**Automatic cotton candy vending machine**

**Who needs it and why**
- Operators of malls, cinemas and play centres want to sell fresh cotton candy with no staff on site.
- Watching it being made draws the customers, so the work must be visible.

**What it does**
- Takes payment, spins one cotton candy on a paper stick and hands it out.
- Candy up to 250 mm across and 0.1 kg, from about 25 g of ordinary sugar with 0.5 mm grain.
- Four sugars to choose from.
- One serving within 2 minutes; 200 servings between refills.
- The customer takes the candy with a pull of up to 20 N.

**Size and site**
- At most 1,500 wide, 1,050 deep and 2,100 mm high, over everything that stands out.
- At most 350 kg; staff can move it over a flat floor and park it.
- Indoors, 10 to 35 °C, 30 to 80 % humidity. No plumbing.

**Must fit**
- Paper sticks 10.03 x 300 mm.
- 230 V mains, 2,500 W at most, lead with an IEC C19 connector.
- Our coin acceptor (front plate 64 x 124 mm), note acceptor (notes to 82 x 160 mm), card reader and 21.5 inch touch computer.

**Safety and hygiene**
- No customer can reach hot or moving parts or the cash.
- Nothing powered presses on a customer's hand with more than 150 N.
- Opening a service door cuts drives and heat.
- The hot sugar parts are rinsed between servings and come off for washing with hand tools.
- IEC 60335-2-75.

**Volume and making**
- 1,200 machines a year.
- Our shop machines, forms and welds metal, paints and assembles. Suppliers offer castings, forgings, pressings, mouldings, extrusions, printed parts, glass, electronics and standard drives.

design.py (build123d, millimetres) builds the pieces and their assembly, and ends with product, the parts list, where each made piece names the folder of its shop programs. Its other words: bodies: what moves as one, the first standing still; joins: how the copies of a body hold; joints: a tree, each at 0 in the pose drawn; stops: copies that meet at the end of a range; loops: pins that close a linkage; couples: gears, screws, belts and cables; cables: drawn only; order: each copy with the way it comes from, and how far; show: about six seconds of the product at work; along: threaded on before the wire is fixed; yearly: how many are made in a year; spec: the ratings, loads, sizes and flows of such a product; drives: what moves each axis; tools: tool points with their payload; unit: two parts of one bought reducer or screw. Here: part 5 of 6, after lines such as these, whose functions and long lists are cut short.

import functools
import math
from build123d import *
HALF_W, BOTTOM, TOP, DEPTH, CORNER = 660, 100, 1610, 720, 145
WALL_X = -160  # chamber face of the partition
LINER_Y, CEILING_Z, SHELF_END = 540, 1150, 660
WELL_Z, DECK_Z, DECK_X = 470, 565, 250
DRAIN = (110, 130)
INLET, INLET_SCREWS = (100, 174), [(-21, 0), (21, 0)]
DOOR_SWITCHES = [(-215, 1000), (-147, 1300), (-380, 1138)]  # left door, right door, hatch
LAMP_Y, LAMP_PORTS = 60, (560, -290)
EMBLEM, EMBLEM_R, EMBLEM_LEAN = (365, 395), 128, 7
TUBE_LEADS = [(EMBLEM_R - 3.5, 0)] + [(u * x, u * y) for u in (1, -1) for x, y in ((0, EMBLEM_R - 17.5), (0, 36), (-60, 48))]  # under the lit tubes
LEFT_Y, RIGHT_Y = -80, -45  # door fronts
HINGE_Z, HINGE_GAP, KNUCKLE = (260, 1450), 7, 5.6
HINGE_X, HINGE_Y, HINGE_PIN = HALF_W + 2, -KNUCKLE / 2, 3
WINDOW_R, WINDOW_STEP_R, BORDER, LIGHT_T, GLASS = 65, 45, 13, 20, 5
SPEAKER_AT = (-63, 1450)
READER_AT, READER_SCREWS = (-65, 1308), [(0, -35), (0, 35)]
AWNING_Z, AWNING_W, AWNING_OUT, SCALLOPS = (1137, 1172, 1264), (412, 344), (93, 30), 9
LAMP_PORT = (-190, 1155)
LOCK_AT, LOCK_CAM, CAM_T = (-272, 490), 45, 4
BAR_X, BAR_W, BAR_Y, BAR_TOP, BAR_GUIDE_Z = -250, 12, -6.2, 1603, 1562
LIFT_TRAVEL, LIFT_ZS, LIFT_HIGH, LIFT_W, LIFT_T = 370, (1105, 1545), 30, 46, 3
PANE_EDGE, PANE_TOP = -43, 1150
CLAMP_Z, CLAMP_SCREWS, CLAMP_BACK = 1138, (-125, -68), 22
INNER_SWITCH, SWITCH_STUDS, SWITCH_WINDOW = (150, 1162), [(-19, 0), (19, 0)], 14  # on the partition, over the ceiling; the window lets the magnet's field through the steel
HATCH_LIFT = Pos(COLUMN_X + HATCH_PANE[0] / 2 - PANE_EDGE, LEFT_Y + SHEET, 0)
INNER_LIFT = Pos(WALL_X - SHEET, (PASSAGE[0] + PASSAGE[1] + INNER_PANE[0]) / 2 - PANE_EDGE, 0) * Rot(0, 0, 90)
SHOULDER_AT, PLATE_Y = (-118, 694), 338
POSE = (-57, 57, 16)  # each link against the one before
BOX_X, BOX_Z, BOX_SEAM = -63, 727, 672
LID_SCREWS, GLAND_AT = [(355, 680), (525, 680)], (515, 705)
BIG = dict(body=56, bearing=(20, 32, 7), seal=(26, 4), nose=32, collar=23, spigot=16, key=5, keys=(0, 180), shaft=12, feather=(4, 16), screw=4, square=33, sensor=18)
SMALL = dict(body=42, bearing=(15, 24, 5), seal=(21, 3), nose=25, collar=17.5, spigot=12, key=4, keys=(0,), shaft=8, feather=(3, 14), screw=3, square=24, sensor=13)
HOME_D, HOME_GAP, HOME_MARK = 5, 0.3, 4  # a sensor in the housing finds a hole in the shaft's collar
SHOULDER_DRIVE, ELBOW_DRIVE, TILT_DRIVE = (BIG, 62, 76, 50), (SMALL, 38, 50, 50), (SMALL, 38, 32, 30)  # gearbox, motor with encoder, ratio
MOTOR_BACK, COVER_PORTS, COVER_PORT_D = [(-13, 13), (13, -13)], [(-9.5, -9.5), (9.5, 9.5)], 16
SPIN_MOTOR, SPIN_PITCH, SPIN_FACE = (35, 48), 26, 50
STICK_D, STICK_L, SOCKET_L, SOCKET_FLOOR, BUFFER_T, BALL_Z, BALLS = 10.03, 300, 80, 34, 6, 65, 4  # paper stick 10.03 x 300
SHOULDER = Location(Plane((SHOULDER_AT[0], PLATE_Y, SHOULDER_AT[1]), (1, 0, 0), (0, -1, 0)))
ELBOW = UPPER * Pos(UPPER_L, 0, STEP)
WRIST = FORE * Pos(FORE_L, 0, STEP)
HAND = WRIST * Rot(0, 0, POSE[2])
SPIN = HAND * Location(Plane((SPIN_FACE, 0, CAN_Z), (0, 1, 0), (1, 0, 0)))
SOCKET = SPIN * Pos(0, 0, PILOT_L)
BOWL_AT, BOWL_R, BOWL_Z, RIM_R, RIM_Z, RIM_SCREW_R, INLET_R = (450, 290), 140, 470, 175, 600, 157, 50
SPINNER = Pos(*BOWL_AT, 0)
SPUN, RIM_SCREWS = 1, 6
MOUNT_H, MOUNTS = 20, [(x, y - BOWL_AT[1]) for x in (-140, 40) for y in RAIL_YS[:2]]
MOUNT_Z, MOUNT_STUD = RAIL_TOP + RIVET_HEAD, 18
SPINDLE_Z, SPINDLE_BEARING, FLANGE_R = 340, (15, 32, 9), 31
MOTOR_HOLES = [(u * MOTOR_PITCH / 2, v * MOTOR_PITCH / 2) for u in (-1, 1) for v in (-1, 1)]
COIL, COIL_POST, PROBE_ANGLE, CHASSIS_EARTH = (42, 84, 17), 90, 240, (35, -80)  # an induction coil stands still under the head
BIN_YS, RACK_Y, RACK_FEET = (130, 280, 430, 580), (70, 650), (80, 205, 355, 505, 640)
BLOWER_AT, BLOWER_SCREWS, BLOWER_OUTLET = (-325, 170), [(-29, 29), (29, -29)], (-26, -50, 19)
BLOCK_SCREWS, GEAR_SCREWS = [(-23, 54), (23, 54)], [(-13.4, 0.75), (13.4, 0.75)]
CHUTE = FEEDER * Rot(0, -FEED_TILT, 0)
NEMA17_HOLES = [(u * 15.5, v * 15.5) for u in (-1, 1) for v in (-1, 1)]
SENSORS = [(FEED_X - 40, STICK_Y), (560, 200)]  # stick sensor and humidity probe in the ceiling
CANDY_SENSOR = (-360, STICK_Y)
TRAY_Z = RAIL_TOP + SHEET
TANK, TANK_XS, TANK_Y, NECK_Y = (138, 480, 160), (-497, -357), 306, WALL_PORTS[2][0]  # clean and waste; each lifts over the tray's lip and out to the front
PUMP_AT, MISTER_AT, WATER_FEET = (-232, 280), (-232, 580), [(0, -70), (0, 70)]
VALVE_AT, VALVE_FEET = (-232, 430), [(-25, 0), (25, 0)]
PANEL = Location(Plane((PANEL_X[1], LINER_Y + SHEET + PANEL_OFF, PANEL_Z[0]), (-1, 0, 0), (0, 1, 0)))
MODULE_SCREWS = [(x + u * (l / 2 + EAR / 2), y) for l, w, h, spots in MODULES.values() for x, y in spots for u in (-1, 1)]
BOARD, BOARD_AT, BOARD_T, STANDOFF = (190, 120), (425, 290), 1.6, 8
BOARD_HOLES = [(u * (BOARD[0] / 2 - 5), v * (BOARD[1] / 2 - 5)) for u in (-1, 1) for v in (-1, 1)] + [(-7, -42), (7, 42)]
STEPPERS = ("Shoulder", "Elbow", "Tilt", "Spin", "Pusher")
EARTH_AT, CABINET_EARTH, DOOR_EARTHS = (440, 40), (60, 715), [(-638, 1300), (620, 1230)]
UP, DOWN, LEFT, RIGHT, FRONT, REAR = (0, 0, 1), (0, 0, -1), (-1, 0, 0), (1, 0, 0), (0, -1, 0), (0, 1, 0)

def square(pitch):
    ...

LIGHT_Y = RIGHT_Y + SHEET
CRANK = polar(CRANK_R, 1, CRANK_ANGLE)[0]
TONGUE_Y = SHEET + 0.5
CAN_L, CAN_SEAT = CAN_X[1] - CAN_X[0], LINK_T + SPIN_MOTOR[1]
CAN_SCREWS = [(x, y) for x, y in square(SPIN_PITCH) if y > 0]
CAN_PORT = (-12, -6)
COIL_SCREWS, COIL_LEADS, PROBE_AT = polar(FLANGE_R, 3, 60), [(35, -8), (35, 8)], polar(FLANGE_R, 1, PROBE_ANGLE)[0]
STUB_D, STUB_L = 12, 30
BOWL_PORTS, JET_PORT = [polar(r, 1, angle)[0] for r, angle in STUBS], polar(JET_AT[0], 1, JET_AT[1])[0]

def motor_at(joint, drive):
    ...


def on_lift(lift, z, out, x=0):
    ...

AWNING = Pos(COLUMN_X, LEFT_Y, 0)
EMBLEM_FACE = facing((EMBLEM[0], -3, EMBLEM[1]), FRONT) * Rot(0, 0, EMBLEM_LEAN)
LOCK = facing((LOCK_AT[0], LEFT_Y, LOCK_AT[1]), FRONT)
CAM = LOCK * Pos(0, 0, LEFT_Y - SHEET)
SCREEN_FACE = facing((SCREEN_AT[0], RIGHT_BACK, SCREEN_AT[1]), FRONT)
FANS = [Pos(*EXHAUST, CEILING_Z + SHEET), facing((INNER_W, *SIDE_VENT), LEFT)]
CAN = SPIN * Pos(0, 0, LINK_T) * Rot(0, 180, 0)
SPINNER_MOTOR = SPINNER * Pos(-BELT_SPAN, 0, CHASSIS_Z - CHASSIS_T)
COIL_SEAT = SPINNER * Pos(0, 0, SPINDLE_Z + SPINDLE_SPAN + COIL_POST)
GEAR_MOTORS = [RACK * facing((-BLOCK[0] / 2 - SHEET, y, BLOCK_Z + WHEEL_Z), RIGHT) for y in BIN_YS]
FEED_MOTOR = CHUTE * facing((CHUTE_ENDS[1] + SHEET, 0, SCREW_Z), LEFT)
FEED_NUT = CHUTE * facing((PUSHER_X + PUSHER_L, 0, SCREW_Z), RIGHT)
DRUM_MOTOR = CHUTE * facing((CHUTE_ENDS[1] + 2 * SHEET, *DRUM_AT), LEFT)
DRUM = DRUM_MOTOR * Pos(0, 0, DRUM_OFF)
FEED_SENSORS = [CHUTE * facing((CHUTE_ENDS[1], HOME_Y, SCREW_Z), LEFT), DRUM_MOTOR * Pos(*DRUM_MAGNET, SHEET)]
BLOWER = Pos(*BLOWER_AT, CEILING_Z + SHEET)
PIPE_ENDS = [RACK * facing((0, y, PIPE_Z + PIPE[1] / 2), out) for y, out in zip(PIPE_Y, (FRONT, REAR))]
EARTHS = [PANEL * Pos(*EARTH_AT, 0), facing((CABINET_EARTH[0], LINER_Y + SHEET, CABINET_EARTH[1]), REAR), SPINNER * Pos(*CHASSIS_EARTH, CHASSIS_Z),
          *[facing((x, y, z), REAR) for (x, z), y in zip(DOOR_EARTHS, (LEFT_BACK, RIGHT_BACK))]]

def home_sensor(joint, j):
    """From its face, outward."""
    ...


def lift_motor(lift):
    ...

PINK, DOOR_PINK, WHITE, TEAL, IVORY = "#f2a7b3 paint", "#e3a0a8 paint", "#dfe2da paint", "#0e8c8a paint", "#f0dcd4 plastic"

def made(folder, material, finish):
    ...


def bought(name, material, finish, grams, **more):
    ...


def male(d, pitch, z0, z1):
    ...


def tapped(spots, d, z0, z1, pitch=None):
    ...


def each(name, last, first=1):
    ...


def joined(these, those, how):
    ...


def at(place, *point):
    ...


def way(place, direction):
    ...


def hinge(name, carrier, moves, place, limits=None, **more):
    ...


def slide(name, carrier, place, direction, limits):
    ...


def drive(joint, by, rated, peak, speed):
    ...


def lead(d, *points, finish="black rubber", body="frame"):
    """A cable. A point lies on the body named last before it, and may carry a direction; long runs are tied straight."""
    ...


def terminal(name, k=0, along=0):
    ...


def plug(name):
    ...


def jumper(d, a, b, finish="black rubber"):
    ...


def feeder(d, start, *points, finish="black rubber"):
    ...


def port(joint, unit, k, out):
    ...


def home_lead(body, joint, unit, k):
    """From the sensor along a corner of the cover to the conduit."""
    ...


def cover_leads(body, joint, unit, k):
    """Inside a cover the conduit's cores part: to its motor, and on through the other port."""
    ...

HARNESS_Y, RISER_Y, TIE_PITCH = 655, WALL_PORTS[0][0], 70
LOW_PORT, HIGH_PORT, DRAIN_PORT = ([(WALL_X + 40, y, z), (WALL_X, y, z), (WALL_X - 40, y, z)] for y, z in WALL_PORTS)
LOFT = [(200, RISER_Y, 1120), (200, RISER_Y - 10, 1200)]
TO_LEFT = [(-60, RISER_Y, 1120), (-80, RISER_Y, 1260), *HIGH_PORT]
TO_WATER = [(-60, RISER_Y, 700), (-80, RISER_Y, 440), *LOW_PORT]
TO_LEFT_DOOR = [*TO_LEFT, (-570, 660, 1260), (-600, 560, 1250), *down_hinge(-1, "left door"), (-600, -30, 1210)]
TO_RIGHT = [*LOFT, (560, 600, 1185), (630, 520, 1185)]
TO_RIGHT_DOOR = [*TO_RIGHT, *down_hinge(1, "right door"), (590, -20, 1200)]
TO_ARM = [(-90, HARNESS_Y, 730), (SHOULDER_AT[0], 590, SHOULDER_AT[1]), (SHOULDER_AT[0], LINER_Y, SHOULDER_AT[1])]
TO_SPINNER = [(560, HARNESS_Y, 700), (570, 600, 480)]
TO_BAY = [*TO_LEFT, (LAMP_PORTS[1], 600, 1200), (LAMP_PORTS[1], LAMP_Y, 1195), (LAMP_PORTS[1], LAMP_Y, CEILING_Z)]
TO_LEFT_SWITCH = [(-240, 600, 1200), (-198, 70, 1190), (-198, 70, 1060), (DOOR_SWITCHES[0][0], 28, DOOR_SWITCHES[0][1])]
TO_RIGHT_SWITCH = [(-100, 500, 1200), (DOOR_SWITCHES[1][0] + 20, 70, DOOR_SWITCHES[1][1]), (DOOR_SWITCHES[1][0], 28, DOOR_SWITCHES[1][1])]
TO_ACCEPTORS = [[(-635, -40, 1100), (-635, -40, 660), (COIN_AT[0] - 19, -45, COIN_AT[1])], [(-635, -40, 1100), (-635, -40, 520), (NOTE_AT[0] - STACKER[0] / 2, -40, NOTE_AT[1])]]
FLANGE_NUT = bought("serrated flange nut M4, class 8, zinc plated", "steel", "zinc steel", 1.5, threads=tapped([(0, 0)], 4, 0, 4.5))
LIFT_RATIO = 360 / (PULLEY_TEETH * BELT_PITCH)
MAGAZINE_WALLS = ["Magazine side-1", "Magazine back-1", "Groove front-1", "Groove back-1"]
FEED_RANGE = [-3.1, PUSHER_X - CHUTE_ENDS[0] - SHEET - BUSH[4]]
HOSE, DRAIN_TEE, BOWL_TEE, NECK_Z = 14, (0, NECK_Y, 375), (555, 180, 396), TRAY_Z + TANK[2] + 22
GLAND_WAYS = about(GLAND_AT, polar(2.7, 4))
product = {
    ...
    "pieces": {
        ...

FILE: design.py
        "Shoulder motor": bought("stepper NEMA 23, 24 V 2.8 A 1.2 N m, with encoder and planetary gearbox 50:1", "steel", "black paint", 680),
        "Shoulder rotor": bought("stepper NEMA 23, 24 V 2.8 A 1.2 N m, with encoder and planetary gearbox 50:1", "steel", "steel", 170),
        "Elbow gearbox": bought("stepper NEMA 17, 24 V 1.5 A 0.42 N m, with encoder and planetary gearbox 50:1", "steel", "black steel", 170, threads=tapped(square(SMALL["square"]), SMALL["screw"], 0, -9)),
        "Elbow output": bought("stepper NEMA 17, 24 V 1.5 A 0.42 N m, with encoder and planetary gearbox 50:1", "steel", "steel", 70),
        "Elbow motor": bought("stepper NEMA 17, 24 V 1.5 A 0.42 N m, with encoder and planetary gearbox 50:1", "steel", "black paint", 250, threads=tapped(MOTOR_BACK, 3, -ELBOW_DRIVE[2], 7 - ELBOW_DRIVE[2])),
        "Elbow rotor": bought("stepper NEMA 17, 24 V 1.5 A 0.42 N m, with encoder and planetary gearbox 50:1", "steel", "steel", 55),
        "Tilt gearbox": bought("stepper NEMA 17, 24 V 1 A 0.2 N m, with encoder and planetary gearbox 30:1", "steel", "black steel", 170, threads=tapped(square(SMALL["square"]), SMALL["screw"], 0, -9)),
        "Tilt output": bought("stepper NEMA 17, 24 V 1 A 0.2 N m, with encoder and planetary gearbox 30:1", "steel", "steel", 70),
        "Tilt motor": bought("stepper NEMA 17, 24 V 1 A 0.2 N m, with encoder and planetary gearbox 30:1", "steel", "black paint", 150, threads=tapped(MOTOR_BACK, 3, -TILT_DRIVE[2], 7 - TILT_DRIVE[2])),
        "Tilt rotor": bought("stepper NEMA 17, 24 V 1 A 0.2 N m, with encoder and planetary gearbox 30:1", "steel", "steel", 25),
        "Shoulder outer ring": {"bought": "BEARING 6804"},
        "Shoulder inner ring": {"bought": "BEARING 6804"},
        "Joint outer ring": {"bought": "BEARING 6802"},
        "Joint inner ring": {"bought": "BEARING 6802"},
        "Shoulder seal": bought("rotary shaft seal 20 x 26 x 4, NBR", "rubber NBR", "black rubber", 1.5),
        "Joint seal": bought("rotary shaft seal 15 x 21 x 3, NBR", "rubber NBR", "black rubber", 1),
        "Shoulder set screw, thread lock": {"bought": "ISO4026 M4x5"},
        "Joint set screw, thread lock": {"bought": "ISO4026 M4x4"},
        "Shoulder home sensor, thread lock": bought("inductive sensor M5 x 18, 24 V, NPN", "stainless steel 303", "steel", 3, threads=male(HOME_D, 0.5, 0, BIG["sensor"])),
        "Joint home sensor, thread lock": bought("inductive sensor M5 x 13, 24 V, NPN, side lead", "stainless steel 303", "steel", 2, threads=male(HOME_D, 0.5, 0, SMALL["sensor"])),
        "Shoulder key": bought("parallel key DIN 6885 B 5 x 5 x 8", "steel C45", "steel", 1.6),
        "Joint key": bought("parallel key DIN 6885 B 4 x 4 x 8", "steel C45", "steel", 1),
        "End washer": bought("large washer 4.3 x 20 x 1.5", "stainless steel 304", "steel", 3.5),
        "Joint cap": made("joint_cap", "ABS", IVORY),
        "Cap sleeve": bought("spacer sleeve 4.3 x 6 x 11", "stainless steel 304", "steel", 1.2),
        "Cap screw, nylon patch": {"bought": "ISO7380 M4x20"},
        "Wrist end screw, thread lock": {"bought": "ISO7380 M4x10"},
        "Stop washer": {"bought": "ISO7089 M6", "finish": "black steel"},
        "Shoulder stop screw, thread lock": {"bought": "ISO4762 M6x8", "finish": "black steel"},
        "Stop screw, thread lock": {"bought": "ISO4762 M4x8", "finish": "black steel"},
        "Elbow cover": made("elbow_cover", "ABS", IVORY),
        "Wrist cover": made("wrist_cover", "ABS", IVORY),
        "Cover gasket": made("cover_gasket", "foam", "grey foam"),
        "Cover screw, nylon patch": {"bought": "ISO7380 M3x20"},
        "Conduit grommet": bought("rubber grommet for a 16 mm hole, 16 x 12, 2 mm panel", "rubber", "black rubber", 1.3, flexible=True),
        "Lead grommet": bought("rubber grommet for a 16 mm hole, 16 x 6.5, 2 mm panel", "rubber", "black rubber", 1.9, flexible=True),
        "Motor wall": made("motor_wall", "aluminium 6061-T6", TEAL),
        "Foot screw, thread lock": {"bought": "ISO10642 M3x16"},
        "Spin motor": bought("stepper NEMA 14, 24 V 1 A 0.18 N m, with encoder", "steel", "black paint", 180, threads=tapped(square(SPIN_PITCH), 3, 0, -6) + tapped(CAN_SCREWS, 3, -SPIN_MOTOR[1], 7 - SPIN_MOTOR[1])),
        "Spin rotor": bought("stepper NEMA 14, 24 V 1 A 0.18 N m, with encoder", "steel", "steel", 40),
        "Nose outer ring": {"bought": "BEARING 6900"},
        "Nose inner ring": {"bought": "BEARING 6900"},
        "Can lid": made("can_lid", "aluminium 5052-H32", "#f0dcd4 paint"),
        "Can lid screw, thread lock": {"bought": "ISO7380 M3x16"},
        "Spin can": made("spin_can", "ABS", IVORY),
        "Can screw, nylon patch": {"bought": "ISO4762 M3x8"},
        "Socket": made("socket", "aluminium 6061-T6", TEAL),
        "Socket set screw, thread lock": {"bought": "ISO4026 M4x8", "material": "stainless steel 304", "finish": "stainless steel"},
        "Ball plunger": bought("ball plunger M4 x 9, slot, stainless, 4 to 9 N", "stainless steel 304", "steel", 0.7, threads=male(4, 0.7, 0, -9)),
        "Socket buffer": bought("silicone bumper 10 x 6", "silicone", "white rubber", 0.6),
        # Spinner
        "Rail nut": bought("blind rivet nut M6, flat head, sheet 0.5-3, steel", "steel", "zinc steel", 4.3, threads=tapped([(0, 0)], 6, -7.5, -14)),
        "Spinner mount": bought("rubber buffer mount 20 x 20 M6, two studs 18 mm", "steel", "black rubber", 24, threads=male(6, 1, 0, -MOUNT_STUD) + male(6, 1, MOUNT_H, MOUNT_H + MOUNT_STUD)),
        "Chassis": made("chassis", "steel DC01", "zinc steel"),
        "Mount nut": bought("serrated flange nut M6, class 8, zinc plated", "steel", "zinc steel", 3.5, threads=tapped([(0, 0)], 6, 0, 6)),
        "Spindle housing": made("spindle_housing", "aluminium 6061-T6", "aluminium"),
        "Spindle housing screw, thread lock": {"bought": "ISO4762 M4x16"},
        "Spindle outer ring": {"bought": "BEARING 6002"},
        "Spinner motor": bought("brushless motor 57, 24 V 6 A, 3000 rpm, 0.4 N m, with Hall encoder", "steel", "black paint", 800, threads=tapped(MOTOR_HOLES, 4, 0, -6)),
        "Spinner rotor": bought("brushless motor 57, 24 V 6 A, 3000 rpm, 0.4 N m, with Hall encoder", "steel", "steel", 250),
        "Spinner motor screw, thread lock": {"bought": "ISO7380 M4x8"},
        "Motor pulley": made("motor_pulley", "aluminium 6061-T6", "aluminium"),
        "Motor pulley screw, thread lock": {"bought": "ISO4026 M4x10"},
        "Round belt": bought("polyurethane round belt 5, endless, 375 long free", "TPU", "green rubber", 9, flexible=True),
        "Coil post": bought("hexagon standoff M4 x 90, male and female", "stainless steel 303", "steel", 29, threads=male(4, 0.7, 0, -6) + tapped([(0, 0)], 4, COIL_POST, COIL_POST - 10)),
        "Induction coil": bought("induction heating coil 84 x 42, 1200 W, potted, with ferrite back, thermostat and thermal fuse", "epoxy", "black plastic", 260,
                                 threads=tapped(COIL_SCREWS, 4, 0, 7) + tapped([PROBE_AT], 8, 0, 10, 1)),
        "Head thermometer": bought("infrared temperature sensor M8, 5 V", "steel", "steel", 8, threads=male(8, 1, 0, -8)),
        "Bowl": made("bowl", "stainless steel 304", "stainless steel"),
        "Air guide": made("air_guide", "stainless steel 304", "stainless steel"),
        "Bowl dam": made("bowl_dam", "stainless steel 304", "stainless steel"),
        "Rinse jet": made("rinse_jet", "stainless steel 304", "stainless steel"),
        "Sugar inlet": made("sugar_inlet", "stainless steel 304", "stainless steel"),
        "Sugar nozzle": made("sugar_nozzle", "stainless steel 304", "stainless steel"),
        "Sugar inlet screw, thread lock": {"bought": "ISO4762 M3x16"},
        "Hose stub": made("hose_stub", "stainless steel 304", "stainless steel"),
        "Bowl rim": made("bowl_rim", "steel DC01", PINK),
        "Rim spacer": bought("spacer sleeve 4.3 x 10 x 33", "aluminium", "aluminium", 6),
        "Rim screw": {"bought": "ISO7380 M4x40", "material": "stainless steel 304", "finish": "stainless steel"},
        "Spindle": made("spindle", "stainless steel 303", "steel"),
        "Spindle inner ring": {"bought": "BEARING 6002"},
        "Spindle circlip": bought("shaft circlip DIN 471 15 x 1, groove 14.3 x 1.1", "spring steel", "black steel", 0.7, flexible=True),
        "Spindle pulley": made("spindle_pulley", "aluminium 6061-T6", "aluminium"),
        "Spindle set screw, thread lock": {"bought": "ISO4026 M4x8"},
        "Head carrier": made("head_carrier", "stainless steel 304", "stainless steel"),
        "Standpipe": made("standpipe", "stainless steel 304", "stainless steel"),
        "Nozzle bush": bought("PTFE bush 8 x 12 x 15, food grade", "PTFE", "white plastic", 2),
        "Spinner head": made("spinner_head", "stainless steel 430", "#2e2a28 paint"),  # PTFE sheds the sugar and gives the thermometer a dull face
        "Impeller": made("impeller", "stainless steel 304", "#2e2a28 paint"),
        "Head lock washer": bought("wedge lock washer pair M4, 4.3 x 7.6 x 1.8", "stainless steel 316", "stainless steel", 0.4),
        "Head screw": {"bought": "ISO4762 M4x16", "material": "stainless steel 304", "finish": "stainless steel"},
        "Head cover": made("head_cover", "aluminium 6061-T6", "aluminium"),
        "Head cover screw, thread lock": {"bought": "ISO7380 M3x10", "material": "stainless steel 304", "finish": "stainless steel"},  # the 230 C grade of thread lock
        # Sugar feed
        "Sugar rack": made("sugar_rack", "stainless steel 304", "stainless steel"),
        "Sugar pipe": made("sugar_pipe", "stainless steel 304", "stainless steel"),
        "Pipe cap": made("pipe_cap", "stainless steel 304", "stainless steel"),
        "Dose gasket": bought("self-adhesive silicone sponge washer 12 x 19 x 1.5", "foam", "white foam", 0.1),
        "Sugar blower": bought("centrifugal blower 70 x 38, 24 V 2 A, 6 kPa, with its driver", "PBT", "black plastic", 110),
        "Blower screw": {"bought": "ISO7380 M4x8"},
        "Rack screw": {"bought": "ISO7380 M4x8"},
        "Metering block": made("metering_block", "acetal (POM)", "white plastic"),
        "Block screw": {"bought": "ISO7380 M4x10"},
        "Metering motor": bought("spur gear motor 37, 24 V 0.3 A, 35 rpm, 0.7 N m", "steel", "zinc steel", 190, threads=tapped(GEAR_SCREWS, 3, 0, -4)),
        "Metering shaft": bought("spur gear motor 37, 24 V 0.3 A, 35 rpm, 0.7 N m", "steel", "steel", 7),
        "Metering motor screw, thread lock": {"bought": "ISO7380 M3x5"},
        "Metering wheel": made("metering_wheel", "acetal (POM)", "white plastic"),
        "Wheel set screw, nylon patch": {"bought": "ISO4026 M4x12", "material": "stainless steel 304", "finish": "stainless steel"},
        "Sugar bin": bought("food hopper 3.5 litres with 26 mm spout and shut-off slide", "PC", "clear", 300),
        "Bin lid": bought("hopper lid 140", "PP", "white plastic", 40),
        # Stick magazine
        "Magazine mouth": made("magazine_mouth", "stainless steel 304", "stainless steel"),
        "Magazine stand": made("magazine_stand", "stainless steel 304", "stainless steel"),
        "Magazine side": made("magazine_side", "stainless steel 304", "stainless steel"),
        "Magazine back": made("magazine_back", "stainless steel 304", "stainless steel"),
        "Groove front": made("groove_front", "stainless steel 304", "stainless steel"),
        "Groove back": made("groove_back", "stainless steel 304", "stainless steel"),
        "Magazine nut": {"bought": "CLINCH M4"},
        "Magazine screw": {"bought": "ISO7380 M4x8"},
        "Drum plate": made("drum_plate", "stainless steel 304", "stainless steel"),
        "Drum motor": bought("spur gear motor 37, 24 V 0.3 A, 12 rpm, 1.5 N m", "steel", "zinc steel", 195, threads=tapped(GEAR_SCREWS, 3, 0, -4)),
        "Drum shaft": bought("spur gear motor 37, 24 V 0.3 A, 12 rpm, 1.5 N m", "steel", "steel", 7),
        "Drum motor screw, thread lock": {"bought": "ISO7380 M3x5"},
        "Stick drum": made("stick_drum", "aluminium 6063-T6", "aluminium"),
        "Drum set screw, thread lock": {"bought": "ISO4026 M4x8"},
        "Drum pin": {"bought": "ISO2338 8x24"},
        "Feed home sensor": bought("Hall sensor M12, 24 V, NPN", "brass", "nickel", 20, threads=male(12, 1, 0, -32)),
        "Guide rod": made("guide_rod", "stainless steel 303", "steel"),
        "Guide rod screw, thread lock": {"bought": "ISO7380 M4x8"},
        "Stick wiper": bought("self-adhesive silicone washer 9.5 x 20 x 1.5", "silicone", "white rubber", 0.4),
        "Feed motor": bought("lead screw stepper NEMA 17, 24 V 1.5 A 0.4 N m, Tr8 x 8, 340 long, with encoder", "steel", "black paint", 300, threads=tapped(NEMA17_HOLES, 3, 0, -6)),
        "Feed screw": bought("lead screw stepper NEMA 17, 24 V 1.5 A 0.4 N m, Tr8 x 8, 340 long, with encoder", "stainless steel 304", "steel", 170),
        "Feed nut": bought("lead screw stepper NEMA 17, 24 V 1.5 A 0.4 N m, Tr8 x 8, 340 long, with encoder", "brass", "brass", 14),
        "Feed motor screw, thread lock": {"bought": "ISO7380 M3x6"},
        "Feed bush": bought("flanged sintered bush 8 x 12 x 8, flange 16 x 2", "bronze", "bronze", 4.5),
        "Pusher": made("pusher", "PA12", "grey plastic"),
        "Feed nut screw": {"bought": "TAPPING 2.9x13"},
        "Stick pack": bought("paper sticks 10 x 300, a fill of 250", "paper", "white paper", 1500, prop=True),
        # Water
        "Tank": bought("slim water canister 10 litres, with handle", "HDPE", "white plastic", 450),
        "Rinse valve": bought("solenoid valve 24 V 0.2 A, normally closed, for 8 mm hose", "PA6", "white plastic", 95),
        "Water pump": bought("diaphragm water pump 24 V 1 A", "PA6", "black plastic", 550),
        "Humidifier": bought("ultrasonic humidifier with fan and float valve, 24 V 1.5 A", "ABS", "white plastic", 700),
        "Tray stud": {"bought": "STUD M4x12", "finish": PINK},
        "Tray nut": FLANGE_NUT,
        # Electrics
        "Electrical plate": made("electrical_plate", "galvanised steel DX51D", "zinc steel"),
        "Plate stud": {"bought": "STUD M4x12", "finish": PINK},
        "Plate nut": FLANGE_NUT,
        "Earth stud": {"bought": "STUD M4x12", "finish": "zinc steel"},
        "Left earth stud": {"bought": "STUD M4x12", "finish": DOOR_PINK},
        "Right earth stud": {"bought": "STUD M4x12", "finish": WHITE},
        "Earth nut": FLANGE_NUT,
        "Earth tag": bought("earth ring terminal M4", "copper", "tin", 0.6),
        "24 V supply": bought("enclosed power supply 100-260 V to 24 V 14.6 A 350 W", "steel", "aluminium", 760),
        "12 V supply": bought("enclosed power supply 100-260 V to 12 V 12.5 A 150 W", "steel", "aluminium", 480),
        "Mains filter": bought("mains filter 250 V 16 A", "steel", "steel", 160),
        "Breaker": bought("residual-current breaker with overcurrent trip, 2-pole switch, 16 A 30 mA", "PA6", "white plastic", 210),
        "Contactor": bought("contactor 4-pole 25 A, coil 24 V", "PA6", "grey plastic", 190),
        "Induction driver": bought("induction heating driver 230 V 1200 W, with 24 V enable input", "steel", "black paint", 650),  # the 230 V version: only the supplies take the whole 100 to 260 V
        "Terminal strip": bought("terminal strip 12-way 25 A", "PA6", "black plastic", 90),
        "Spinner driver": bought("brushless motor driver 24 V 8 A", "steel", "black paint", 200),
        "Fuse block": bought("blade fuse block 6-way 32 V, with 2 A to 7.5 A fuses", "PA6", "black plastic", 120),
        "Stepper driver": bought("closed-loop stepper driver 24 V 4 A", "steel", "black paint", 250),
        "Module screw": {"bought": "ISO7380 M4x8"},
        "Module nut": {"bought": "CLINCH M4"},
        "Standoff nut": {"bought": "CLINCH M3"},
        "Standoff": bought("hexagon standoff M3 x 8, male and female", "brass", "brass", 1.6, threads=male(3, 0.5, 0, -5) + tapped([(0, 0)], 3, STANDOFF, STANDOFF - 6)),
        "Control board": made("control_board", "FR4", "green"),
        "Board screw": {"bought": "ISO7380 M3x6"},
    },
    "bodies": {
        "frame": ["Partition-1"],
        "left door": [
            "Lamp grommet-3", "Door leaf-1", "Left door rim-1", "Left door face-1", "Awning hood-1", "Awning back-1", "Valance bar-1", "Slope bar-1", "Awning fascia-1",
            *each("Valance screw", 3), *each("Slope screw", 2), *each("Awning screw", 4), *each("Awning nut", 4), *each("Valance nut", 3), *each("Slope nut", 2), "Awning lamp-1",
            "Coin box rim-1", "Coin box back-1", "Coin box front-1", "Coin box face-1", *each("Coin box screw", 4), *each("Coin box nut", 4), "Coin acceptor-1",
            *each("Coin acceptor screw", 4), "Note acceptor-1", *each("Note acceptor stud", 4), *each("Note acceptor nut", 4), "Cash box-1", "Cash box back-1", "Cash box front-1", *each("Cash box stud", 2),
            *each("Cash box sleeve", 2), *each("Cash box nut", 2), "Lock body-1", "Lock nut-1", "Bar guide-1", *each("Guide channel", 4), *each("Bumper", 4), *each("Lift bracket", 2), *each("Lift stud", 4), *each("Lift nut", 4),
            "Lift motor-1", *each("Lift motor screw, thread lock", 4), "Idler axle-1", "Idler nut-1", "Lift belt-1", "Left earth stud-1", "Earth nut-4", "Earth tag-4",
        ],
        "right door": [
            "Door leaf-2", "Right door rim-1", "Right door face-1", "Window border-1", "Light frame-1", "Window gasket-1", "Glass clamp-1", "Window glass-1", "Window glazing tape-1",
            *each("Window stud", 12), *each("Window nut", 12), "Window lamp-1", "Screen case-1", "Screen glass-1", "Screen glazing tape-1", *each("Screen stud", 4), *each("Screen nut", 4), "Speaker-1",
            *each("Speaker stud", 4), *each("Speaker nut", 4), "Card reader-1", *each("Card reader screw", 2), "Right earth stud-1", "Earth nut-5", "Earth tag-5",
        ],
        "lock": ["Lock plug-1", "Lock cam-1", "Lock washer-1", "Lock screw, thread lock-1", "Crank pin, thread lock-1", "Crank spacer-1"],
        "lock bar": ["Lock bar-1"],
        "hatch": ["Hatch-1", "Hatch edge-1", "Magnet-1", "Belt clamp-1", *each("Belt clamp screw", 2)],
        "inner door": ["Inner door-1", "Magnet-4", "Belt clamp-2", *each("Belt clamp screw", 4, 3)],
        "hatch pulley": ["Lift motor shaft-1", "Drive pulley-1", "Drive pulley screw, thread lock-1"],
        "inner pulley": ["Lift motor shaft-2", "Drive pulley-2", "Drive pulley screw, thread lock-2"],
        "hatch idler": ["Idler-1"],
        "inner idler": ["Idler-2"],
        "upper arm": [
            "Shoulder shaft-1", "Upper link-1", "Joint housing-1", *each("Joint screw, thread lock", 4), "Shoulder output-1", "Elbow gearbox-1", "Elbow motor-1", *each("Shoulder inner ring", 2),
            *each("Joint outer ring", 2), "Joint seal-1", "Shoulder set screw, thread lock-1", *each("Shoulder key", 2), "End washer-1", "Joint cap-1", "Cap sleeve-1", "Cap screw, nylon patch-1", "Stop screw, thread lock-1",
            "Elbow cover-1", "Cover gasket-1", *each("Cover screw, nylon patch", 2), "Joint home sensor, thread lock-1", *each("Conduit grommet", 2),
        ],
        "forearm": [
            "Forearm-1", "Joint housing-2", "Joint shaft-1", *each("Joint screw, thread lock", 8, 5), "Elbow output-1", "Tilt gearbox-1", "Tilt motor-1", *each("Joint outer ring", 4, 3),
            *each("Joint inner ring", 2), "Joint seal-2", "Joint set screw, thread lock-1", "Joint key-1", "End washer-2", "Joint cap-2", "Cap sleeve-2", "Cap screw, nylon patch-2", "Stop screw, thread lock-2", "Wrist cover-1",
            "Cover gasket-2", *each("Cover screw, nylon patch", 4, 3), "Joint home sensor, thread lock-2", "Conduit grommet-3", "Lead grommet-1",
        ],
        "hand": [
            "Wrist plate-1", "Joint shaft-2", "Tilt output-1", *each("Joint inner ring", 4, 3), "Joint set screw, thread lock-2", "Joint key-2", "End washer-3", "Wrist end screw, thread lock-1", "Motor wall-1",
            *each("Foot screw, thread lock", 2), "Spin motor-1", "Nose outer ring-1", "Can lid-1", *each("Can lid screw, thread lock", 4), "Spin can-1", *each("Can screw, nylon patch", 2),
        ],
        "shoulder rotor": ["Shoulder rotor-1"],
        "elbow rotor": ["Elbow rotor-1"],
        "tilt rotor": ["Tilt rotor-1"],
        "socket": ["Spin rotor-1", "Nose inner ring-1", "Socket-1", "Socket set screw, thread lock-1", *each("Ball plunger", BALLS), "Socket buffer-1"],
        "spinner rotor": ["Spinner rotor-1", "Motor pulley-1", "Motor pulley screw, thread lock-1"],
        "spindle": [
            "Spindle-1", *each("Spindle inner ring", 2), "Spindle circlip-1", "Spindle pulley-1", *each("Spindle set screw, thread lock", 3), "Head carrier-1", "Standpipe-1", "Nozzle bush-1", "Spinner head-1",
            "Impeller-1", *each("Head lock washer", 3), *each("Head screw", 3), "Head cover-1", *each("Head cover screw, thread lock", 3),
        ],
        "wheel 1": ["Metering shaft-1", "Metering wheel-1", "Wheel set screw, nylon patch-1"],
        "wheel 2": ["Metering shaft-2", "Metering wheel-2", "Wheel set screw, nylon patch-2"],
        "wheel 3": ["Metering shaft-3", "Metering wheel-3", "Wheel set screw, nylon patch-3"],
        "wheel 4": ["Metering shaft-4", "Metering wheel-4", "Wheel set screw, nylon patch-4"],
        "feed screw": ["Feed screw-1"],
        "pusher": ["Feed nut-1", "Pusher-1", "Magnet-2", *each("Feed nut screw", 2)],
        "drum": ["Drum shaft-1", "Stick drum-1", "Drum set screw, thread lock-1", "Drum pin-1", "Magnet-3"],
    },
    "joins": [
        # Seams in the chamber and on food parts are closed; the rest are stitch and spot welds
        ["Left shell-1", "Right shell-1", "weld"], *joined(each("Castor pad", 2), ["Left shell-1", "Right shell-1"], "weld"), *joined(each("Base rail", 3), each("Castor pad", 2), "weld"),
        *joined(each("Post", 2), ["Left shell-1", "Right shell-1"], "weld"), *joined(each("Post", 2), ["Rear frame-1"], "weld"),
        *joined(["Front frame-1", "Rear frame-1"], ["Left shell-1"], "weld"), *joined(["Front frame-1", "Rear frame-1", "Deck-1", "Rear liner-1", "Ceiling-1"], ["Right shell-1"], "weld"),
        *joined(["Partition-1", "Sugar shelf-1", "Bay floor-1"], ["Left shell-1"], "weld"),
        *joined(["Front frame-1", "Rear frame-1", "Deck-1", "Rear liner-1", "Ceiling-1", "Sugar shelf-1", "Bay floor-1", "Bay liner-1", "Pedestal-1", "Front sill-1", "Rear sill-1", *each("Jamb", 2)], ["Partition-1"], "weld"),
        *joined(["Deck-1", "Ceiling-1", "Sugar shelf-1", "Bay floor-1", "Bay liner-1", "Deck bar-1", *each("Cabinet leaf", 2)], ["Front frame-1"], "weld"),
        *joined(["Rear liner-1", "Pedestal-1"], ["Deck-1"], "weld"), *joined(["Rear liner-1", "Shaper bracket-1"], ["Ceiling-1"], "weld"), ["Pedestal-1", "Rear liner-1", "weld"],
        ["Bay liner-1", "Bay floor-1", "weld"], *joined(["Water tray-1"], each("Base rail", 3), "weld"), ["Left door rim-1", "Left door face-1", "weld"],
        ["Right door rim-1", "Right door face-1", "weld"], *joined(each("Door leaf", 2), ["Left door rim-1", "Right door rim-1"], "weld"),
        *joined(["Awning back-1", "Valance bar-1", "Slope bar-1"], ["Awning hood-1"], "weld"), *joined(["Coin box back-1", "Coin box front-1"], ["Coin box rim-1"], "weld"),
        *joined(["Cash box back-1", "Cash box front-1"], ["Cash box-1"], "weld"), *joined(["Air guide-1", "Bowl dam-1", "Rinse jet-1", *each("Hose stub", 3)], ["Bowl-1"], "weld"),
        ["Sugar nozzle-1", "Sugar inlet-1", "weld"], *joined(each("Pipe cap", 2), ["Sugar pipe-1"], "weld"), *joined(each("Pipe cap", 2), ["Sugar rack-1"], "weld"),
        *joined(each("Hose stub", 5, 4), each("Pipe cap", 2), "weld"), *joined(MAGAZINE_WALLS, ["Magazine mouth-1", "Magazine stand-1"], "weld"),
        ["Hatch tunnel-1", "Front frame-1", "weld"], *joined(["Apron-1", "Lid ledge-1"], ["Partition-1"], "weld"), ["Lid ledge-1", "Rear liner-1", "weld"],
        ["Bar guide-1", "Left door face-1", "weld"], ["Impeller-1", "Spinner head-1", "weld"],
        # Strips, bumpers, washers and lamps are self-adhesive, channels and the coin box's face lie on foam tape, acrylic is cemented and the magnets set in epoxy
        *joined(each("Magnet", 4), ["Hatch-1", "Pusher-1", "Stick drum-1", "Inner door-1"], "glue"), ["Deck seal-1", "Deck bar-1", "glue"],
        ["Side glazing tape-1", "Side glass-1", "glue"], ["Window glazing tape-1", "Window glass-1", "glue"], ["Side frame-1", "Side light ring-1", "glue"],
        *joined(["Lit ring-1", *each("Lit arc", 2), *each("Long lit bar", 2), *each("Short lit bar", 2)], ["Emblem board-1"], "glue"), ["Chamber lamp-1", "Ceiling-1", "glue"],
        ["Bay lamp-1", "Sugar shelf-1", "glue"], *joined(["Left cloud-1", "Right cloud-1"], ["Middle cloud-1"], "glue"),
        *joined(["Letter bar-1"], ["Left cloud-1", "Right cloud-1"], "glue"), ["Awning lamp-1", "Awning back-1", "glue"], ["Coin box face-1", "Coin box front-1", "glue"],
        *joined(["Window border-1", "Window lamp-1"], ["Light frame-1"], "glue"), *joined(each("Guide channel", 4), ["Left door face-1"], "glue"),
        *joined(each("Guide channel", 8, 5), ["Partition-1"], "glue"), *joined(each("Bumper", 8), each("Guide channel", 8), "glue"),
        *joined(each("Cover gasket", 2), ["Upper link-1", "Forearm-1"], "glue"), ["Socket buffer-1", "Socket-1", "glue"],
        ["Stick wiper-1", "Magazine mouth-1", "glue"], *joined(each("Dose gasket", 4), ["Sugar pipe-1"], "glue"),
        ["Hatch edge-1", "Hatch-1", "glue"], ["Screen glazing tape-1", "Screen glass-1", "glue"],
        # Studs and nuts clinch: the sheet flows into their undercut, which is drawn plain
        *joined(each("Fan stud", 4), ["Right shell-1"], "press"), *joined([*each("Lift stud", 8, 5), *each("Inner switch stud", 2)], ["Partition-1"], "press"),
        *joined([*each("Plate stud", 4), "Earth stud-2"], ["Rear liner-1"], "press"),
        *joined(["Earth stud-1", *each("Module nut", len(MODULE_SCREWS)), *each("Standoff nut", len(BOARD_HOLES))], ["Electrical plate-1"], "press"),
        *joined([*each("Cash box stud", 2), *each("Note acceptor stud", 4), *each("Lift stud", 4), "Left earth stud-1"], ["Left door face-1"], "press"),
        *joined([*each("Window stud", 12), *each("Screen stud", 4), *each("Speaker stud", 4), "Right earth stud-1"], ["Right door face-1"], "press"),
        *joined(each("Roof nut", 2), ["Left shell-1"], "press"), *joined(each("Roof nut", 4, 3), ["Right shell-1"], "press"), *joined(each("Deck nut", 6), ["Deck-1"], "press"),
        *joined(each("Magazine nut", 2), ["Magazine mouth-1"], "press"), *joined(each("Magazine nut", 7, 3), ["Magazine stand-1"], "press"),
        *joined(each("Shelf nut", 7), ["Sugar shelf-1"], "press"), *joined(each("Emblem nut", 6), ["Front frame-1"], "press"),
        *joined([*each("Rear panel nut", 16), *each("Panel lock nut", 4), *each("Inlet nut", 2)], ["Rear frame-1"], "press"), *joined(each("Pedestal nut", 6), ["Pedestal-1"], "press"),
        *joined(each("Shaper nut", 2), ["Shaper bracket-1"], "press"), *joined(each("Cloud nut", 4), ["Sign bracket-1"], "press"),
        *joined(each("Awning nut", 4), ["Awning back-1"], "press"), *joined(each("Valance nut", 3), ["Valance bar-1"], "press"), *joined(each("Slope nut", 2), ["Slope bar-1"], "press"),
        *joined(each("Coin box nut", 4), ["Coin box back-1"], "press"), ["Earth stud-3", "Chassis-1", "press"],
        *joined(each("Tray stud", 6), ["Water tray-1"], "press"),
        # Seals, bushes and inner rings; the outer rings of arm and spindle slide in, and are shut in between shoulders
        ["Shoulder seal-1", "Shoulder housing-1", "press"], *joined(each("Shoulder inner ring", 2), ["Shoulder shaft-1"], "press"),
        *joined(each("Joint seal", 2), each("Joint housing", 2), "press"), ["Nozzle bush-1", "Standpipe-1", "press"], ["Drum pin-1", "Stick drum-1", "press"],
        *joined(each("Joint inner ring", 2), ["Joint shaft-1"], "press"), *joined(each("Joint inner ring", 4, 3), ["Joint shaft-2"], "press"),
        ["Nose outer ring-1", "Motor wall-1", "press"], ["Nose inner ring-1", "Socket-1", "press"],
        *joined(each("Spindle inner ring", 2), ["Spindle-1"], "press"), *joined(each("Feed bush", 2), ["Magazine mouth-1"], "press"),
        # Rivet nuts are upset behind the tube's wall by their pulling tool
        *joined(["Rail nut-1", "Rail nut-3"], ["Base rail-1"], "crimp"), *joined(["Rail nut-2", "Rail nut-4"], ["Base rail-2"], "crimp"),
        *joined(each("Hinge pin", 2), each("Cabinet leaf", 2), "stake"),
        # These lie or hang by their own weight, and come out by hand
        *joined(each("Sugar bin", 4), each("Metering block", 4), "rests"), *joined(each("Bin lid", 4), each("Sugar bin", 4), "rests"),
        *joined(["Stick pack-1"], MAGAZINE_WALLS[:2], "rests"), *joined(each("Tank", 2), ["Water tray-1"], "rests"), *joined(["Cash box back-1"], each("Cash box sleeve", 2), "rests"),
    ],
    "joints": [
        # Each range of the arm is the joint's own, inside its stop screws; the controller also keeps the links off deck and walls
        hinge("shoulder", "frame", "upper arm", SHOULDER, [-5, 203], after={"inner door": LIFT_TRAVEL}),  # only its swing through the wall needs that door up
        hinge("elbow", "upper arm", "forearm", ELBOW, [-195, 80]),
        hinge("tilt", "forearm", "hand", WRIST, [-135 - POSE[2], 135 - POSE[2]]),
        hinge("spin", "hand", "socket", SPIN),
        hinge("shoulder rotor", "frame", "shoulder rotor", SHOULDER),
        hinge("elbow rotor", "upper arm", "elbow rotor", ELBOW),
        hinge("tilt rotor", "forearm", "tilt rotor", WRIST),
        hinge("spinner", "frame", "spindle", SPINNER * Pos(0, 0, SPINDLE_Z)),
        hinge("spinner rotor", "frame", "spinner rotor", SPINNER_MOTOR),
        # Shut, both doors are held by the lock's cam and bar; open, they swing free and have no stay
        hinge("left door", "frame", "left door", Pos(-HINGE_X, HINGE_Y, HINGE_Z[0]), [-180, 0], after={"lock": 90}, holds_by="hand"),
        hinge("right door", "frame", "right door", Pos(HINGE_X, HINGE_Y, HINGE_Z[0]), [0, 168], after={"lock": 90, "left door": -100}, holds_by="hand"),
        hinge("lock", "left door", "lock", LOCK, [0, 90], holds_by=["Lock plug-1", "Lock body-1"]),  # by the wafers in its plug
        hinge("lock bar", "lock", "lock bar", CAM * Pos(*CRANK, 0)),
        slide("hatch", "left door", HATCH_LIFT * Pos(PANE_EDGE, 5, CLAMP_Z), UP, [0, LIFT_TRAVEL]),
        hinge("hatch pulley", "left door", "hatch pulley", on_lift(HATCH_LIFT, LIFT_ZS[1], 5)),
        hinge("hatch idler", "left door", "hatch idler", on_lift(HATCH_LIFT, LIFT_ZS[0], 5)),
        slide("inner door", "frame", INNER_LIFT * Pos(PANE_EDGE, 5, CLAMP_Z), UP, [0, LIFT_TRAVEL]),
        hinge("inner pulley", "frame", "inner pulley", on_lift(INNER_LIFT, LIFT_ZS[1], 5)),
        hinge("inner idler", "frame", "inner idler", on_lift(INNER_LIFT, LIFT_ZS[0], 5)),
        slide("pusher", "frame", FEED_NUT, way(CHUTE, LEFT), FEED_RANGE),
        hinge("feed screw", "frame", "feed screw", FEED_MOTOR),
        hinge("drum", "frame", "drum", DRUM),
        *[hinge(f"wheel {k}", "frame", f"wheel {k}", place) for k, place in enumerate(GEAR_MOTORS, 1)],
    ],
    "loops": [{"between": ["lock bar", "left door"], "type": "slot", "at": [BAR_X, TONGUE_Y + CAM_T / 2, BAR_GUIDE_Z + CAM_T / 2], "axis": FRONT, "along": UP}],
    "stops": [
        {"joint": "hatch", "at": 0, "between": ["Hatch-1", "Bumper-1"]},
        {"joint": "hatch", "at": LIFT_TRAVEL, "between": ["Hatch-1", "Bumper-3"]},
        {"joint": "inner door", "at": 0, "between": ["Inner door-1", "Bumper-5"]},
        {"joint": "inner door", "at": LIFT_TRAVEL, "between": ["Inner door-1", "Bumper-7"]},
        {"joint": "pusher", "at": FEED_RANGE[1], "between": ["Pusher-1", "Feed bush-1"]},
    ],
    "couples": [
        {"follows": "shoulder rotor", "drive": "shoulder", "ratio": SHOULDER_DRIVE[3], "between": ["Shoulder rotor-1", "Shoulder output-1"], "unit": True},
        {"follows": "elbow rotor", "drive": "elbow", "ratio": ELBOW_DRIVE[3], "between": ["Elbow rotor-1", "Elbow output-1"], "unit": True},
        {"follows": "tilt rotor", "drive": "tilt", "ratio": TILT_DRIVE[3], "between": ["Tilt rotor-1", "Tilt output-1"], "unit": True},
        {"follows": "spinner rotor", "drive": "spinner", "between": ["Motor pulley-1", "Spindle pulley-1"], "belt": "Round belt-1"},
        # Each pane is clamped to one run of its belt, so the ratio is the pulley's degrees for a millimetre of lift
        {"follows": "hatch pulley", "drive": "hatch", "ratio": LIFT_RATIO, "between": ["Drive pulley-1", "Belt clamp-1"], "belt": "Lift belt-1"},
        {"follows": "hatch idler", "drive": "hatch pulley", "between": ["Idler-1", "Drive pulley-1"], "belt": "Lift belt-1"},
        {"follows": "inner pulley", "drive": "inner door", "ratio": LIFT_RATIO, "between": ["Drive pulley-2", "Belt clamp-2"], "belt": "Lift belt-2"},
        {"follows": "inner idler", "drive": "inner pulley", "between": ["Idler-2", "Drive pulley-2"], "belt": "Lift belt-2"},
        {"follows": "feed screw", "drive": "pusher", "ratio": -360 / 8, "between": ["Feed screw-1", "Feed nut-1"], "unit": True},
    ],
    "drives": [
        # The drivers' current is set so that shoulder and elbow stay within their gearboxes' ratings
        drive("shoulder", ["Shoulder motor-1", "Shoulder rotor-1"], 10, 20, 60),
        drive("elbow", ["Elbow motor-1", "Elbow rotor-1"], 3.5, 7, 90),
        drive("tilt", ["Tilt motor-1", "Tilt rotor-1"], 3, 5, 90),
        drive("spin", ["Spin motor-1", "Spin rotor-1"], 0.1, 0.18, 2400),
        drive("spinner", ["Spinner motor-1", "Spinner rotor-1"], 0.28, 0.5, 24000),
        drive("hatch", ["Lift motor-1", "Lift motor shaft-1"], 36, 40, 100),
        drive("inner door", ["Lift motor-2", "Lift motor shaft-2"], 36, 40, 100),
        drive("pusher", ["Feed motor-1", "Feed screw-1"], 60, 110, 80),
        drive("drum", ["Drum motor-1", "Drum shaft-1"], 1.5, 2.5, 72),
        *[drive(f"wheel {k}", [f"Metering motor-{k}", f"Metering shaft-{k}"], 0.7, 1.4, 210) for k in range(1, len(BIN_YS) + 1)],
    ],
    "tools": [{"on": "Socket-1", "at": at(SOCKET, 0, 0, SOCKET_L), "payload_kg": 0.1}],
    # Rails. Mains 230 V 11 A: inlet, breaker (main switch, 16 A, 30 mA), filter, terminal strip. Earth goes to the plate's stud, and on to studs on cabinet, doors and spinner.
    #   24 V 14.6 A from its supply: the board's logic, sensors and fans (J1, 2 A fuse). Through the contactor: the board's motor rail (J15, 10 A fuse, and a resettable fuse to each plug),
    #   and the second fuse block, with a fuse for each driver. Two more poles of the contactor carry the induction driver's live and neutral.
    #   12 V 12.5 A from its supply, through the first fuse block: touch computer 3 A, note acceptor 1.5 A, coin acceptor and card reader 0.9 A, lamps 3.3 A.
    # Stop: the two door switches lie in series with the contactor's coil (J16, 0.5 A fuse), so an open door cuts every drive and the heat. The board sees its motor rail fall,
    #   and leaves the coil off until the operator restarts it. No motor has a brake: detent and gear friction at 50:1 carry the arm.
    # Hatch: its switch (J17) carries the step supply of the arm's drivers and the inner door's bridge, so neither can move until the hatch is shut.
    #   One of the hatch motor's two wires runs from J9 through the inner door's switch, so the hatch can't move until that door is down.
    # Shoulder 2.8 A, elbow 1.5 A, tilt 1 A, spin 1 A, pusher 1.5 A: stepper drivers 1 to 5, each with its encoder in the motor's cable; step, direction, enable and alarm on J3 to J7.
    #   Shoulder, elbow, tilt, pusher and drum each have a home sensor: J18.
    # Spinner 6 A: spinner driver with the Hall sensors, set by J8. Head 5.2 A: induction driver and coil, enabled by J8.
    # Hatch and inner door: the board's two bridges, J9 and J10, limited to 0.78 A or 40 N; they go back when their Hall encoders show a stall. Metering and drum motors 0.3 A, rinse valve 0.2 A: J11.
    # Blower 2 A, pump 1 A, humidifier 1.5 A, fans 0.4 A: the board's transistors, J12. Stick and candy sensors, humidity probe and head thermometer: J13.
    # Touch computer, which has the card reader: J2. Credit pulses and inhibit of coin and note acceptor: J19.
    # Plugs with one pin count and unlike pins are of unlike series: JST EH on J7, J8, J18 and J19, Molex SPOX on J9 to J11, JST XH on the others.
    "cables": [
        feeder(10, terminal("Breaker", 0, -14), (380, RISER_Y, 600), (INLET[0], 660, 260), (INLET[0], 670, INLET[1]), (INLET[0], DEPTH - 24, INLET[1])),
        feeder(3, at(PANEL, EARTH_AT[0] + 5, EARTH_AT[1], 1), (INLET[0] + 8, 660, 260), (INLET[0] + 8, 670, INLET[1]), (INLET[0] + 8, DEPTH - 24, INLET[1]), finish="green plastic"),
        jumper(3, at(EARTHS[0], -5, 0, 1), terminal("Terminal strip", 0, 33), "green plastic"),
        *[feeder(3, terminal("Terminal strip", 0, 33), *route, at(stud, 0, 25, 12), at(stud, 0, 5, 1), finish="green plastic") for stud, route in zip(EARTHS[1:3], ([], [*TO_SPINNER, (610, 330, 430), (540, 260, 415)]))],
        *[feeder(3, terminal("Terminal strip", 0, 33), *route, at(stud, 0, -25, 12), at(stud, 0, -5, 1), finish="green plastic") for stud, route in zip(EARTHS[3:], (TO_LEFT_DOOR, TO_RIGHT_DOOR))],
        *[jumper(6, terminal(a, 0, u), terminal(b, 0, v)) for a, u, b, v in (
            ("Breaker", 14, "Mains filter", -9), ("Mains filter", 9, "Terminal strip", -33), ("Terminal strip", -14, "24 V supply", -24), ("Terminal strip", 5, "12 V supply", -24),
            ("Terminal strip", 24, "Contactor", -19), ("Contactor", -9, "Induction driver", -33), ("24 V supply", 14, "Contactor", 9), ("12 V supply", 14, "Fuse block", -33))],
        jumper(5, terminal("Contactor", 0, 19), terminal("Fuse block", 1, -33), "red plastic"),
        jumper(5, terminal("Fuse block", 1, -14), terminal("Spinner driver", 0, -24), "red plastic"),
        *[jumper(5, terminal("Fuse block", 1, -5 + 9.5 * k), terminal("Stepper driver", k, -24), "red plastic") for k in range(len(STEPPERS))],
        *[jumper(4, plug(axis), terminal("Stepper driver", k, -5), "grey plastic") for k, axis in enumerate(STEPPERS)],
        jumper(5, terminal("24 V supply", 0, 24), plug("Logic supply"), "red plastic"),
        jumper(5, terminal("Contactor", 0, 28), plug("Motor supply"), "red plastic"),
        jumper(3, plug("Stop loop"), terminal("Contactor", 0, -28), "grey plastic"),
        jumper(4, plug("Spinner"), terminal("Spinner driver", 0, -5), "grey plastic"),
        jumper(4, plug("Spinner"), terminal("Induction driver", 0, -14), "grey plastic"),
        # arm
        feeder(7, terminal("Stepper driver", 0, 24), *TO_ARM, at(motor_at(SHOULDER, SHOULDER_DRIVE), 0, 0, -SHOULDER_DRIVE[2])),
        feeder(3, plug("Homes"), *TO_ARM, (SHOULDER_AT[0], 520, 675), (SHOULDER_AT[0], 495, 650), at(home_sensor(SHOULDER, BIG), 0, 0, BIG["sensor"] + 14), at(home_sensor(SHOULDER, BIG), 0, 0, BIG["sensor"])),
        *[feeder(3.6, start, *TO_ARM, (-100, y, z), (BOX_X - 8, y, z)) for start, (y, z) in zip([plug("Homes"), *[terminal("Stepper driver", k, 24) for k in (1, 2, 3)]], GLAND_WAYS)],
        home_lead("upper arm", ELBOW, ELBOW_DRIVE, 1),
        home_lead("forearm", WRIST, TILT_DRIVE, 0),
        *cover_leads("upper arm", ELBOW, ELBOW_DRIVE, 1),
        *cover_leads("forearm", WRIST, TILT_DRIVE, 0),
        # The conduit's loop behind the elbow pays out over the shoulder's whole swing
        lead(12, (BOX_X - 8, *GLAND_AT, RIGHT), (BOX_X + 25, *GLAND_AT, RIGHT), (2, 517, 665), (-8, 521, 600), "upper arm", (-38, 524, 555), (-48, 524, 515), (-22, 524, 485), (18, 522, 495), (20, 518, 530),
             (*port(ELBOW, ELBOW_DRIVE, 1, 16), FRONT), (*port(ELBOW, ELBOW_DRIVE, 1, -5), FRONT)),
        lead(12, "upper arm", (*port(ELBOW, ELBOW_DRIVE, 0, -5), REAR), (*port(ELBOW, ELBOW_DRIVE, 0, 10), REAR), (40, 500, 530), "forearm", (92, 470, 550), (*port(WRIST, TILT_DRIVE, 0, 12), FRONT), (*port(WRIST, TILT_DRIVE, 0, -5), FRONT)),
        lead(6.5, "forearm", (*port(WRIST, TILT_DRIVE, 1, -5), REAR), (*port(WRIST, TILT_DRIVE, 1, 8), REAR), (126, 450, 570), (126, 405, 600), "hand", at(HAND, -20, 48, 0), at(HAND, -52, 32, 34), at(CAN, *CAN_PORT, CAN_L + 10), at(CAN, *CAN_PORT, CAN_SEAT)),
        # spinner
        *[feeder(5, terminal("Induction driver", 0, along), *TO_SPINNER, at(SPINNER, 150, 30 + y, 440), at(SPINNER, 60, 30 + y, 440), at(COIL_SEAT, x, y, -35), at(COIL_SEAT, x, y, -6), finish="white plastic") for along, (x, y) in zip((24, 33), COIL_LEADS)],
        feeder(8, terminal("Spinner driver", 0, 24), (240, HARNESS_Y, 700), (230, 560, 380), (240, 300, 330), at(SPINNER_MOTOR, -28.5, 0, -75)),
        feeder(3, plug("Sensors"), *TO_SPINNER, at(SPINNER, -40, 160, 450), at(SPINNER, -45, -10, 450), at(COIL_SEAT, *PROBE_AT, -32), at(COIL_SEAT, *PROBE_AT, -12)),
        feeder(3, plug("Loads"), *TO_SPINNER, at(FANS[1], -60, 0, 12)),

        # loft
        feeder(6, terminal("Stepper driver", 4, 24), *TO_RIGHT, (630, 360, 1340), at(FEED_MOTOR, -45, 0, -48), at(FEED_MOTOR, -21, 0, -48)),
        feeder(3, plug("Feeders"), *TO_RIGHT, (630, 360, 1440), at(DRUM_MOTOR, 0, -7, -80), at(DRUM_MOTOR, 0, -7, -57)),
        *[feeder(3, plug("Homes"), *TO_RIGHT, (630, 360, 1440), (630, 250, 1445), at(sensor, 0, 0, -75), at(sensor, 0, 0, -32)) for sensor in FEED_SENSORS],
        feeder(3, plug("Loads"), *LOFT, at(FANS[0], 0, 90, 14), at(FANS[0], 0, 60, 14)),
        *[feeder(4, plug("Sensors"), *LOFT, (min(x, 440), 360, 1200), (x, y + 30, 1200), (x, y, CEILING_Z + 32)) for x, y in SENSORS],
        feeder(4, plug("Sensors"), *TO_LEFT, (-325, 600, 1200), (CANDY_SENSOR[0], CANDY_SENSOR[1] + 30, 1200), (*CANDY_SENSOR, CEILING_Z + 32)),
        feeder(4, terminal("Fuse block", 0, -14), *LOFT, (440, 360, 1190), (LAMP_PORTS[0], LAMP_Y, 1190), (LAMP_PORTS[0], LAMP_Y, CEILING_Z), (540, LAMP_Y, CEILING_Z - 2)),
        feeder(3, terminal("Fuse block", 0, -14), *TO_BAY, (-300, LAMP_Y, CEILING_Z - 2)),
        feeder(4, plug("Hatch switch"), *TO_BAY, (LAMP_PORTS[1] - 15, LAMP_Y - 5, DOOR_SWITCHES[2][1]), (DOOR_SWITCHES[2][0] + 12, 48, DOOR_SWITCHES[2][1]), (DOOR_SWITCHES[2][0], 28, DOOR_SWITCHES[2][1])),
        feeder(4, plug("Hatch"), *LOFT, (-100, 500, 1200), (WALL_X + 40, INNER_SWITCH[0] + 20, INNER_SWITCH[1] + 10), (WALL_X + 10, *INNER_SWITCH)),
        feeder(4, plug("Stop loop"), *LOFT, *TO_RIGHT_SWITCH),
        lead(4, *TO_RIGHT_SWITCH[::-1], (-80, 640, 1280), *HIGH_PORT, *TO_LEFT_SWITCH),
        feeder(4, terminal("Contactor", 0, 0), *TO_LEFT, *TO_LEFT_SWITCH),
        feeder(5, plug("Inner door"), *TO_LEFT, (-230, 600, 1400), at(lift_motor(INNER_LIFT), 0, -92, -16.5)),
        *[feeder(3, plug("Feeders"), *TO_LEFT, (-540, 670, 1230), at(motor, 0, -7, -100), at(motor, 0, -7, -57)) for motor in GEAR_MOTORS],
        feeder(4, plug("Loads"), *TO_LEFT, (-325, 600, 1200), at(BLOWER, 0, 80, 25), at(BLOWER, 0, 35, 25)),
        # doors
        feeder(5, plug("Hatch"), *TO_LEFT_DOOR, (-560, -35, 1540), (-300, -30, 1560), (-250, -30, 1430), at(lift_motor(HATCH_LIFT), 0, -92, -16.5)),
        *[feeder(5, terminal("Fuse block", 0, 5), *TO_LEFT_DOOR, *route) for route in TO_ACCEPTORS],
        *[feeder(3, plug("Cash"), *TO_LEFT_DOOR, *route, finish="grey plastic") for route in TO_ACCEPTORS],
        feeder(3, terminal("Fuse block", 0, -5), *TO_LEFT_DOOR, *[at(AWNING, LAMP_PORT[0], y, LAMP_PORT[1]) for y in (25, 0, -8)], at(AWNING, -150, -4, AWNING_Z[0] + 9)),
        feeder(7, terminal("Fuse block", 0, 24), *TO_RIGHT_DOOR, at(SCREEN_FACE, 230, -160, -20)),
        feeder(4, plug("Serial"), *TO_RIGHT_DOOR, at(SCREEN_FACE, 240, -160, -20)),
        feeder(3, terminal("Fuse block", 0, 14), *TO_RIGHT_DOOR, (540, -30, 1150), (504, LIGHT_Y + LIGHT_T / 2, 1139)),
        lead(4, "right door", at(SCREEN_FACE, -262, -70, -20), (READER_AT[0] + 20, -22, READER_AT[1]), (READER_AT[0], RIGHT_Y, READER_AT[1])),
        lead(3, "right door", at(SCREEN_FACE, -262, 70, -20), (SPEAKER_AT[0] + 25, -16, SPEAKER_AT[1])),
        feeder(3, terminal("Fuse block", 0, 14), *TO_SPINNER, (625, 480, 440), (625, 120, 420), (EMBLEM[0] + 60, 60, EMBLEM[1]), at(EMBLEM_FACE, 0, 0, -30)),
        *[lead(1.4, at(EMBLEM_FACE, u, 0, -30), *[at(EMBLEM_FACE, x + u, y, z) for z in (-16, -5, 1)], finish=colour) for x, y in TUBE_LEADS for u, colour in ((-0.8, "red plastic"), (0.8, "black plastic"))],
        # water, with its hoses, and the sugar's hose
        feeder(4, plug("Loads"), *TO_WATER, (-200, 420, 330), (PUMP_AT[0], PUMP_AT[1] + 55, TRAY_Z + 35)),
        feeder(4, plug("Loads"), *TO_WATER, (-230, 670, 300), (MISTER_AT[0], MISTER_AT[1] + 55, TRAY_Z + 100)),
        feeder(3, plug("Feeders"), *TO_WATER, (-210, 470, 330), (*VALVE_AT, TRAY_Z + 95), (*VALVE_AT, TRAY_Z + 65)),
        lead(8, (TANK_XS[0], NECK_Y, TRAY_Z + 20, UP), (TANK_XS[0], NECK_Y, NECK_Z + 25, UP), (-420, 170, 420), (-285, 250, 405), (*PUMP_AT, 340), (*PUMP_AT, TRAY_Z + 75), finish="clear"),
        lead(8, (PUMP_AT[0], PUMP_AT[1] + 55, TRAY_Z + 18), (VALVE_AT[0], VALVE_AT[1] - 28, TRAY_Z + 18), finish="clear"),
        lead(8, (VALVE_AT[0], VALVE_AT[1] - 55, TRAY_Z + 18, UP), (-255, 400, 265), (MISTER_AT[0], MISTER_AT[1] - 55, TRAY_Z + 120), finish="clear"),
        lead(8, (VALVE_AT[0], VALVE_AT[1] + 28, TRAY_Z + 18, REAR), (-205, 495, 220), (-195, 510, 315), (-215, 640, 380), *LOW_PORT[::-1], (400, 560, 385), (590, 440, 370), (590, 230, 370), at(SPINNER, *JET_PORT, 420),
             at(SPINNER, *JET_PORT, BOWL_Z - STUB_L / 2), finish="clear"),
        lead(HOSE, (*MISTER_AT, TRAY_Z + 155), (*MISTER_AT, 360), (-245, 660, 395), *LOW_PORT[::-1], (300, 560, 402), (520, 440, 405), (*at(SPINNER, *BOWL_PORTS[0], BOWL_Z - STUB_L / 2), UP), finish="clear"),
        lead(HOSE, (*DRAIN, WELL_Z), (*DRAIN, 435), (70, NECK_Y, 385), DRAIN_TEE, *DRAIN_PORT, (TANK_XS[1] + 35, NECK_Y, NECK_Z + 26), (TANK_XS[1], NECK_Y, NECK_Z, DOWN), (TANK_XS[1], NECK_Y, NECK_Z - 30), finish="clear"),
        lead(HOSE, (*at(SPINNER, *BOWL_PORTS[1], BOWL_Z + SPUN - STUB_L), DOWN), BOWL_TEE, (490, 120, 390), (200, 90, 382), DRAIN_TEE, finish="clear"),
        lead(HOSE, (*at(SPINNER, *BOWL_PORTS[2], BOWL_Z + SPUN - STUB_L), DOWN), (528, 245, 400), BOWL_TEE, finish="clear"),
        lead(HOSE, at(BLOWER, *BLOWER_OUTLET), at(BLOWER, BLOWER_OUTLET[0], -110, BLOWER_OUTLET[2]), (-390, 20, 1175), at(PIPE_ENDS[0], 0, 0, STUB_L + 8), at(PIPE_ENDS[0], 0, 0, STUB_L), finish="clear"),
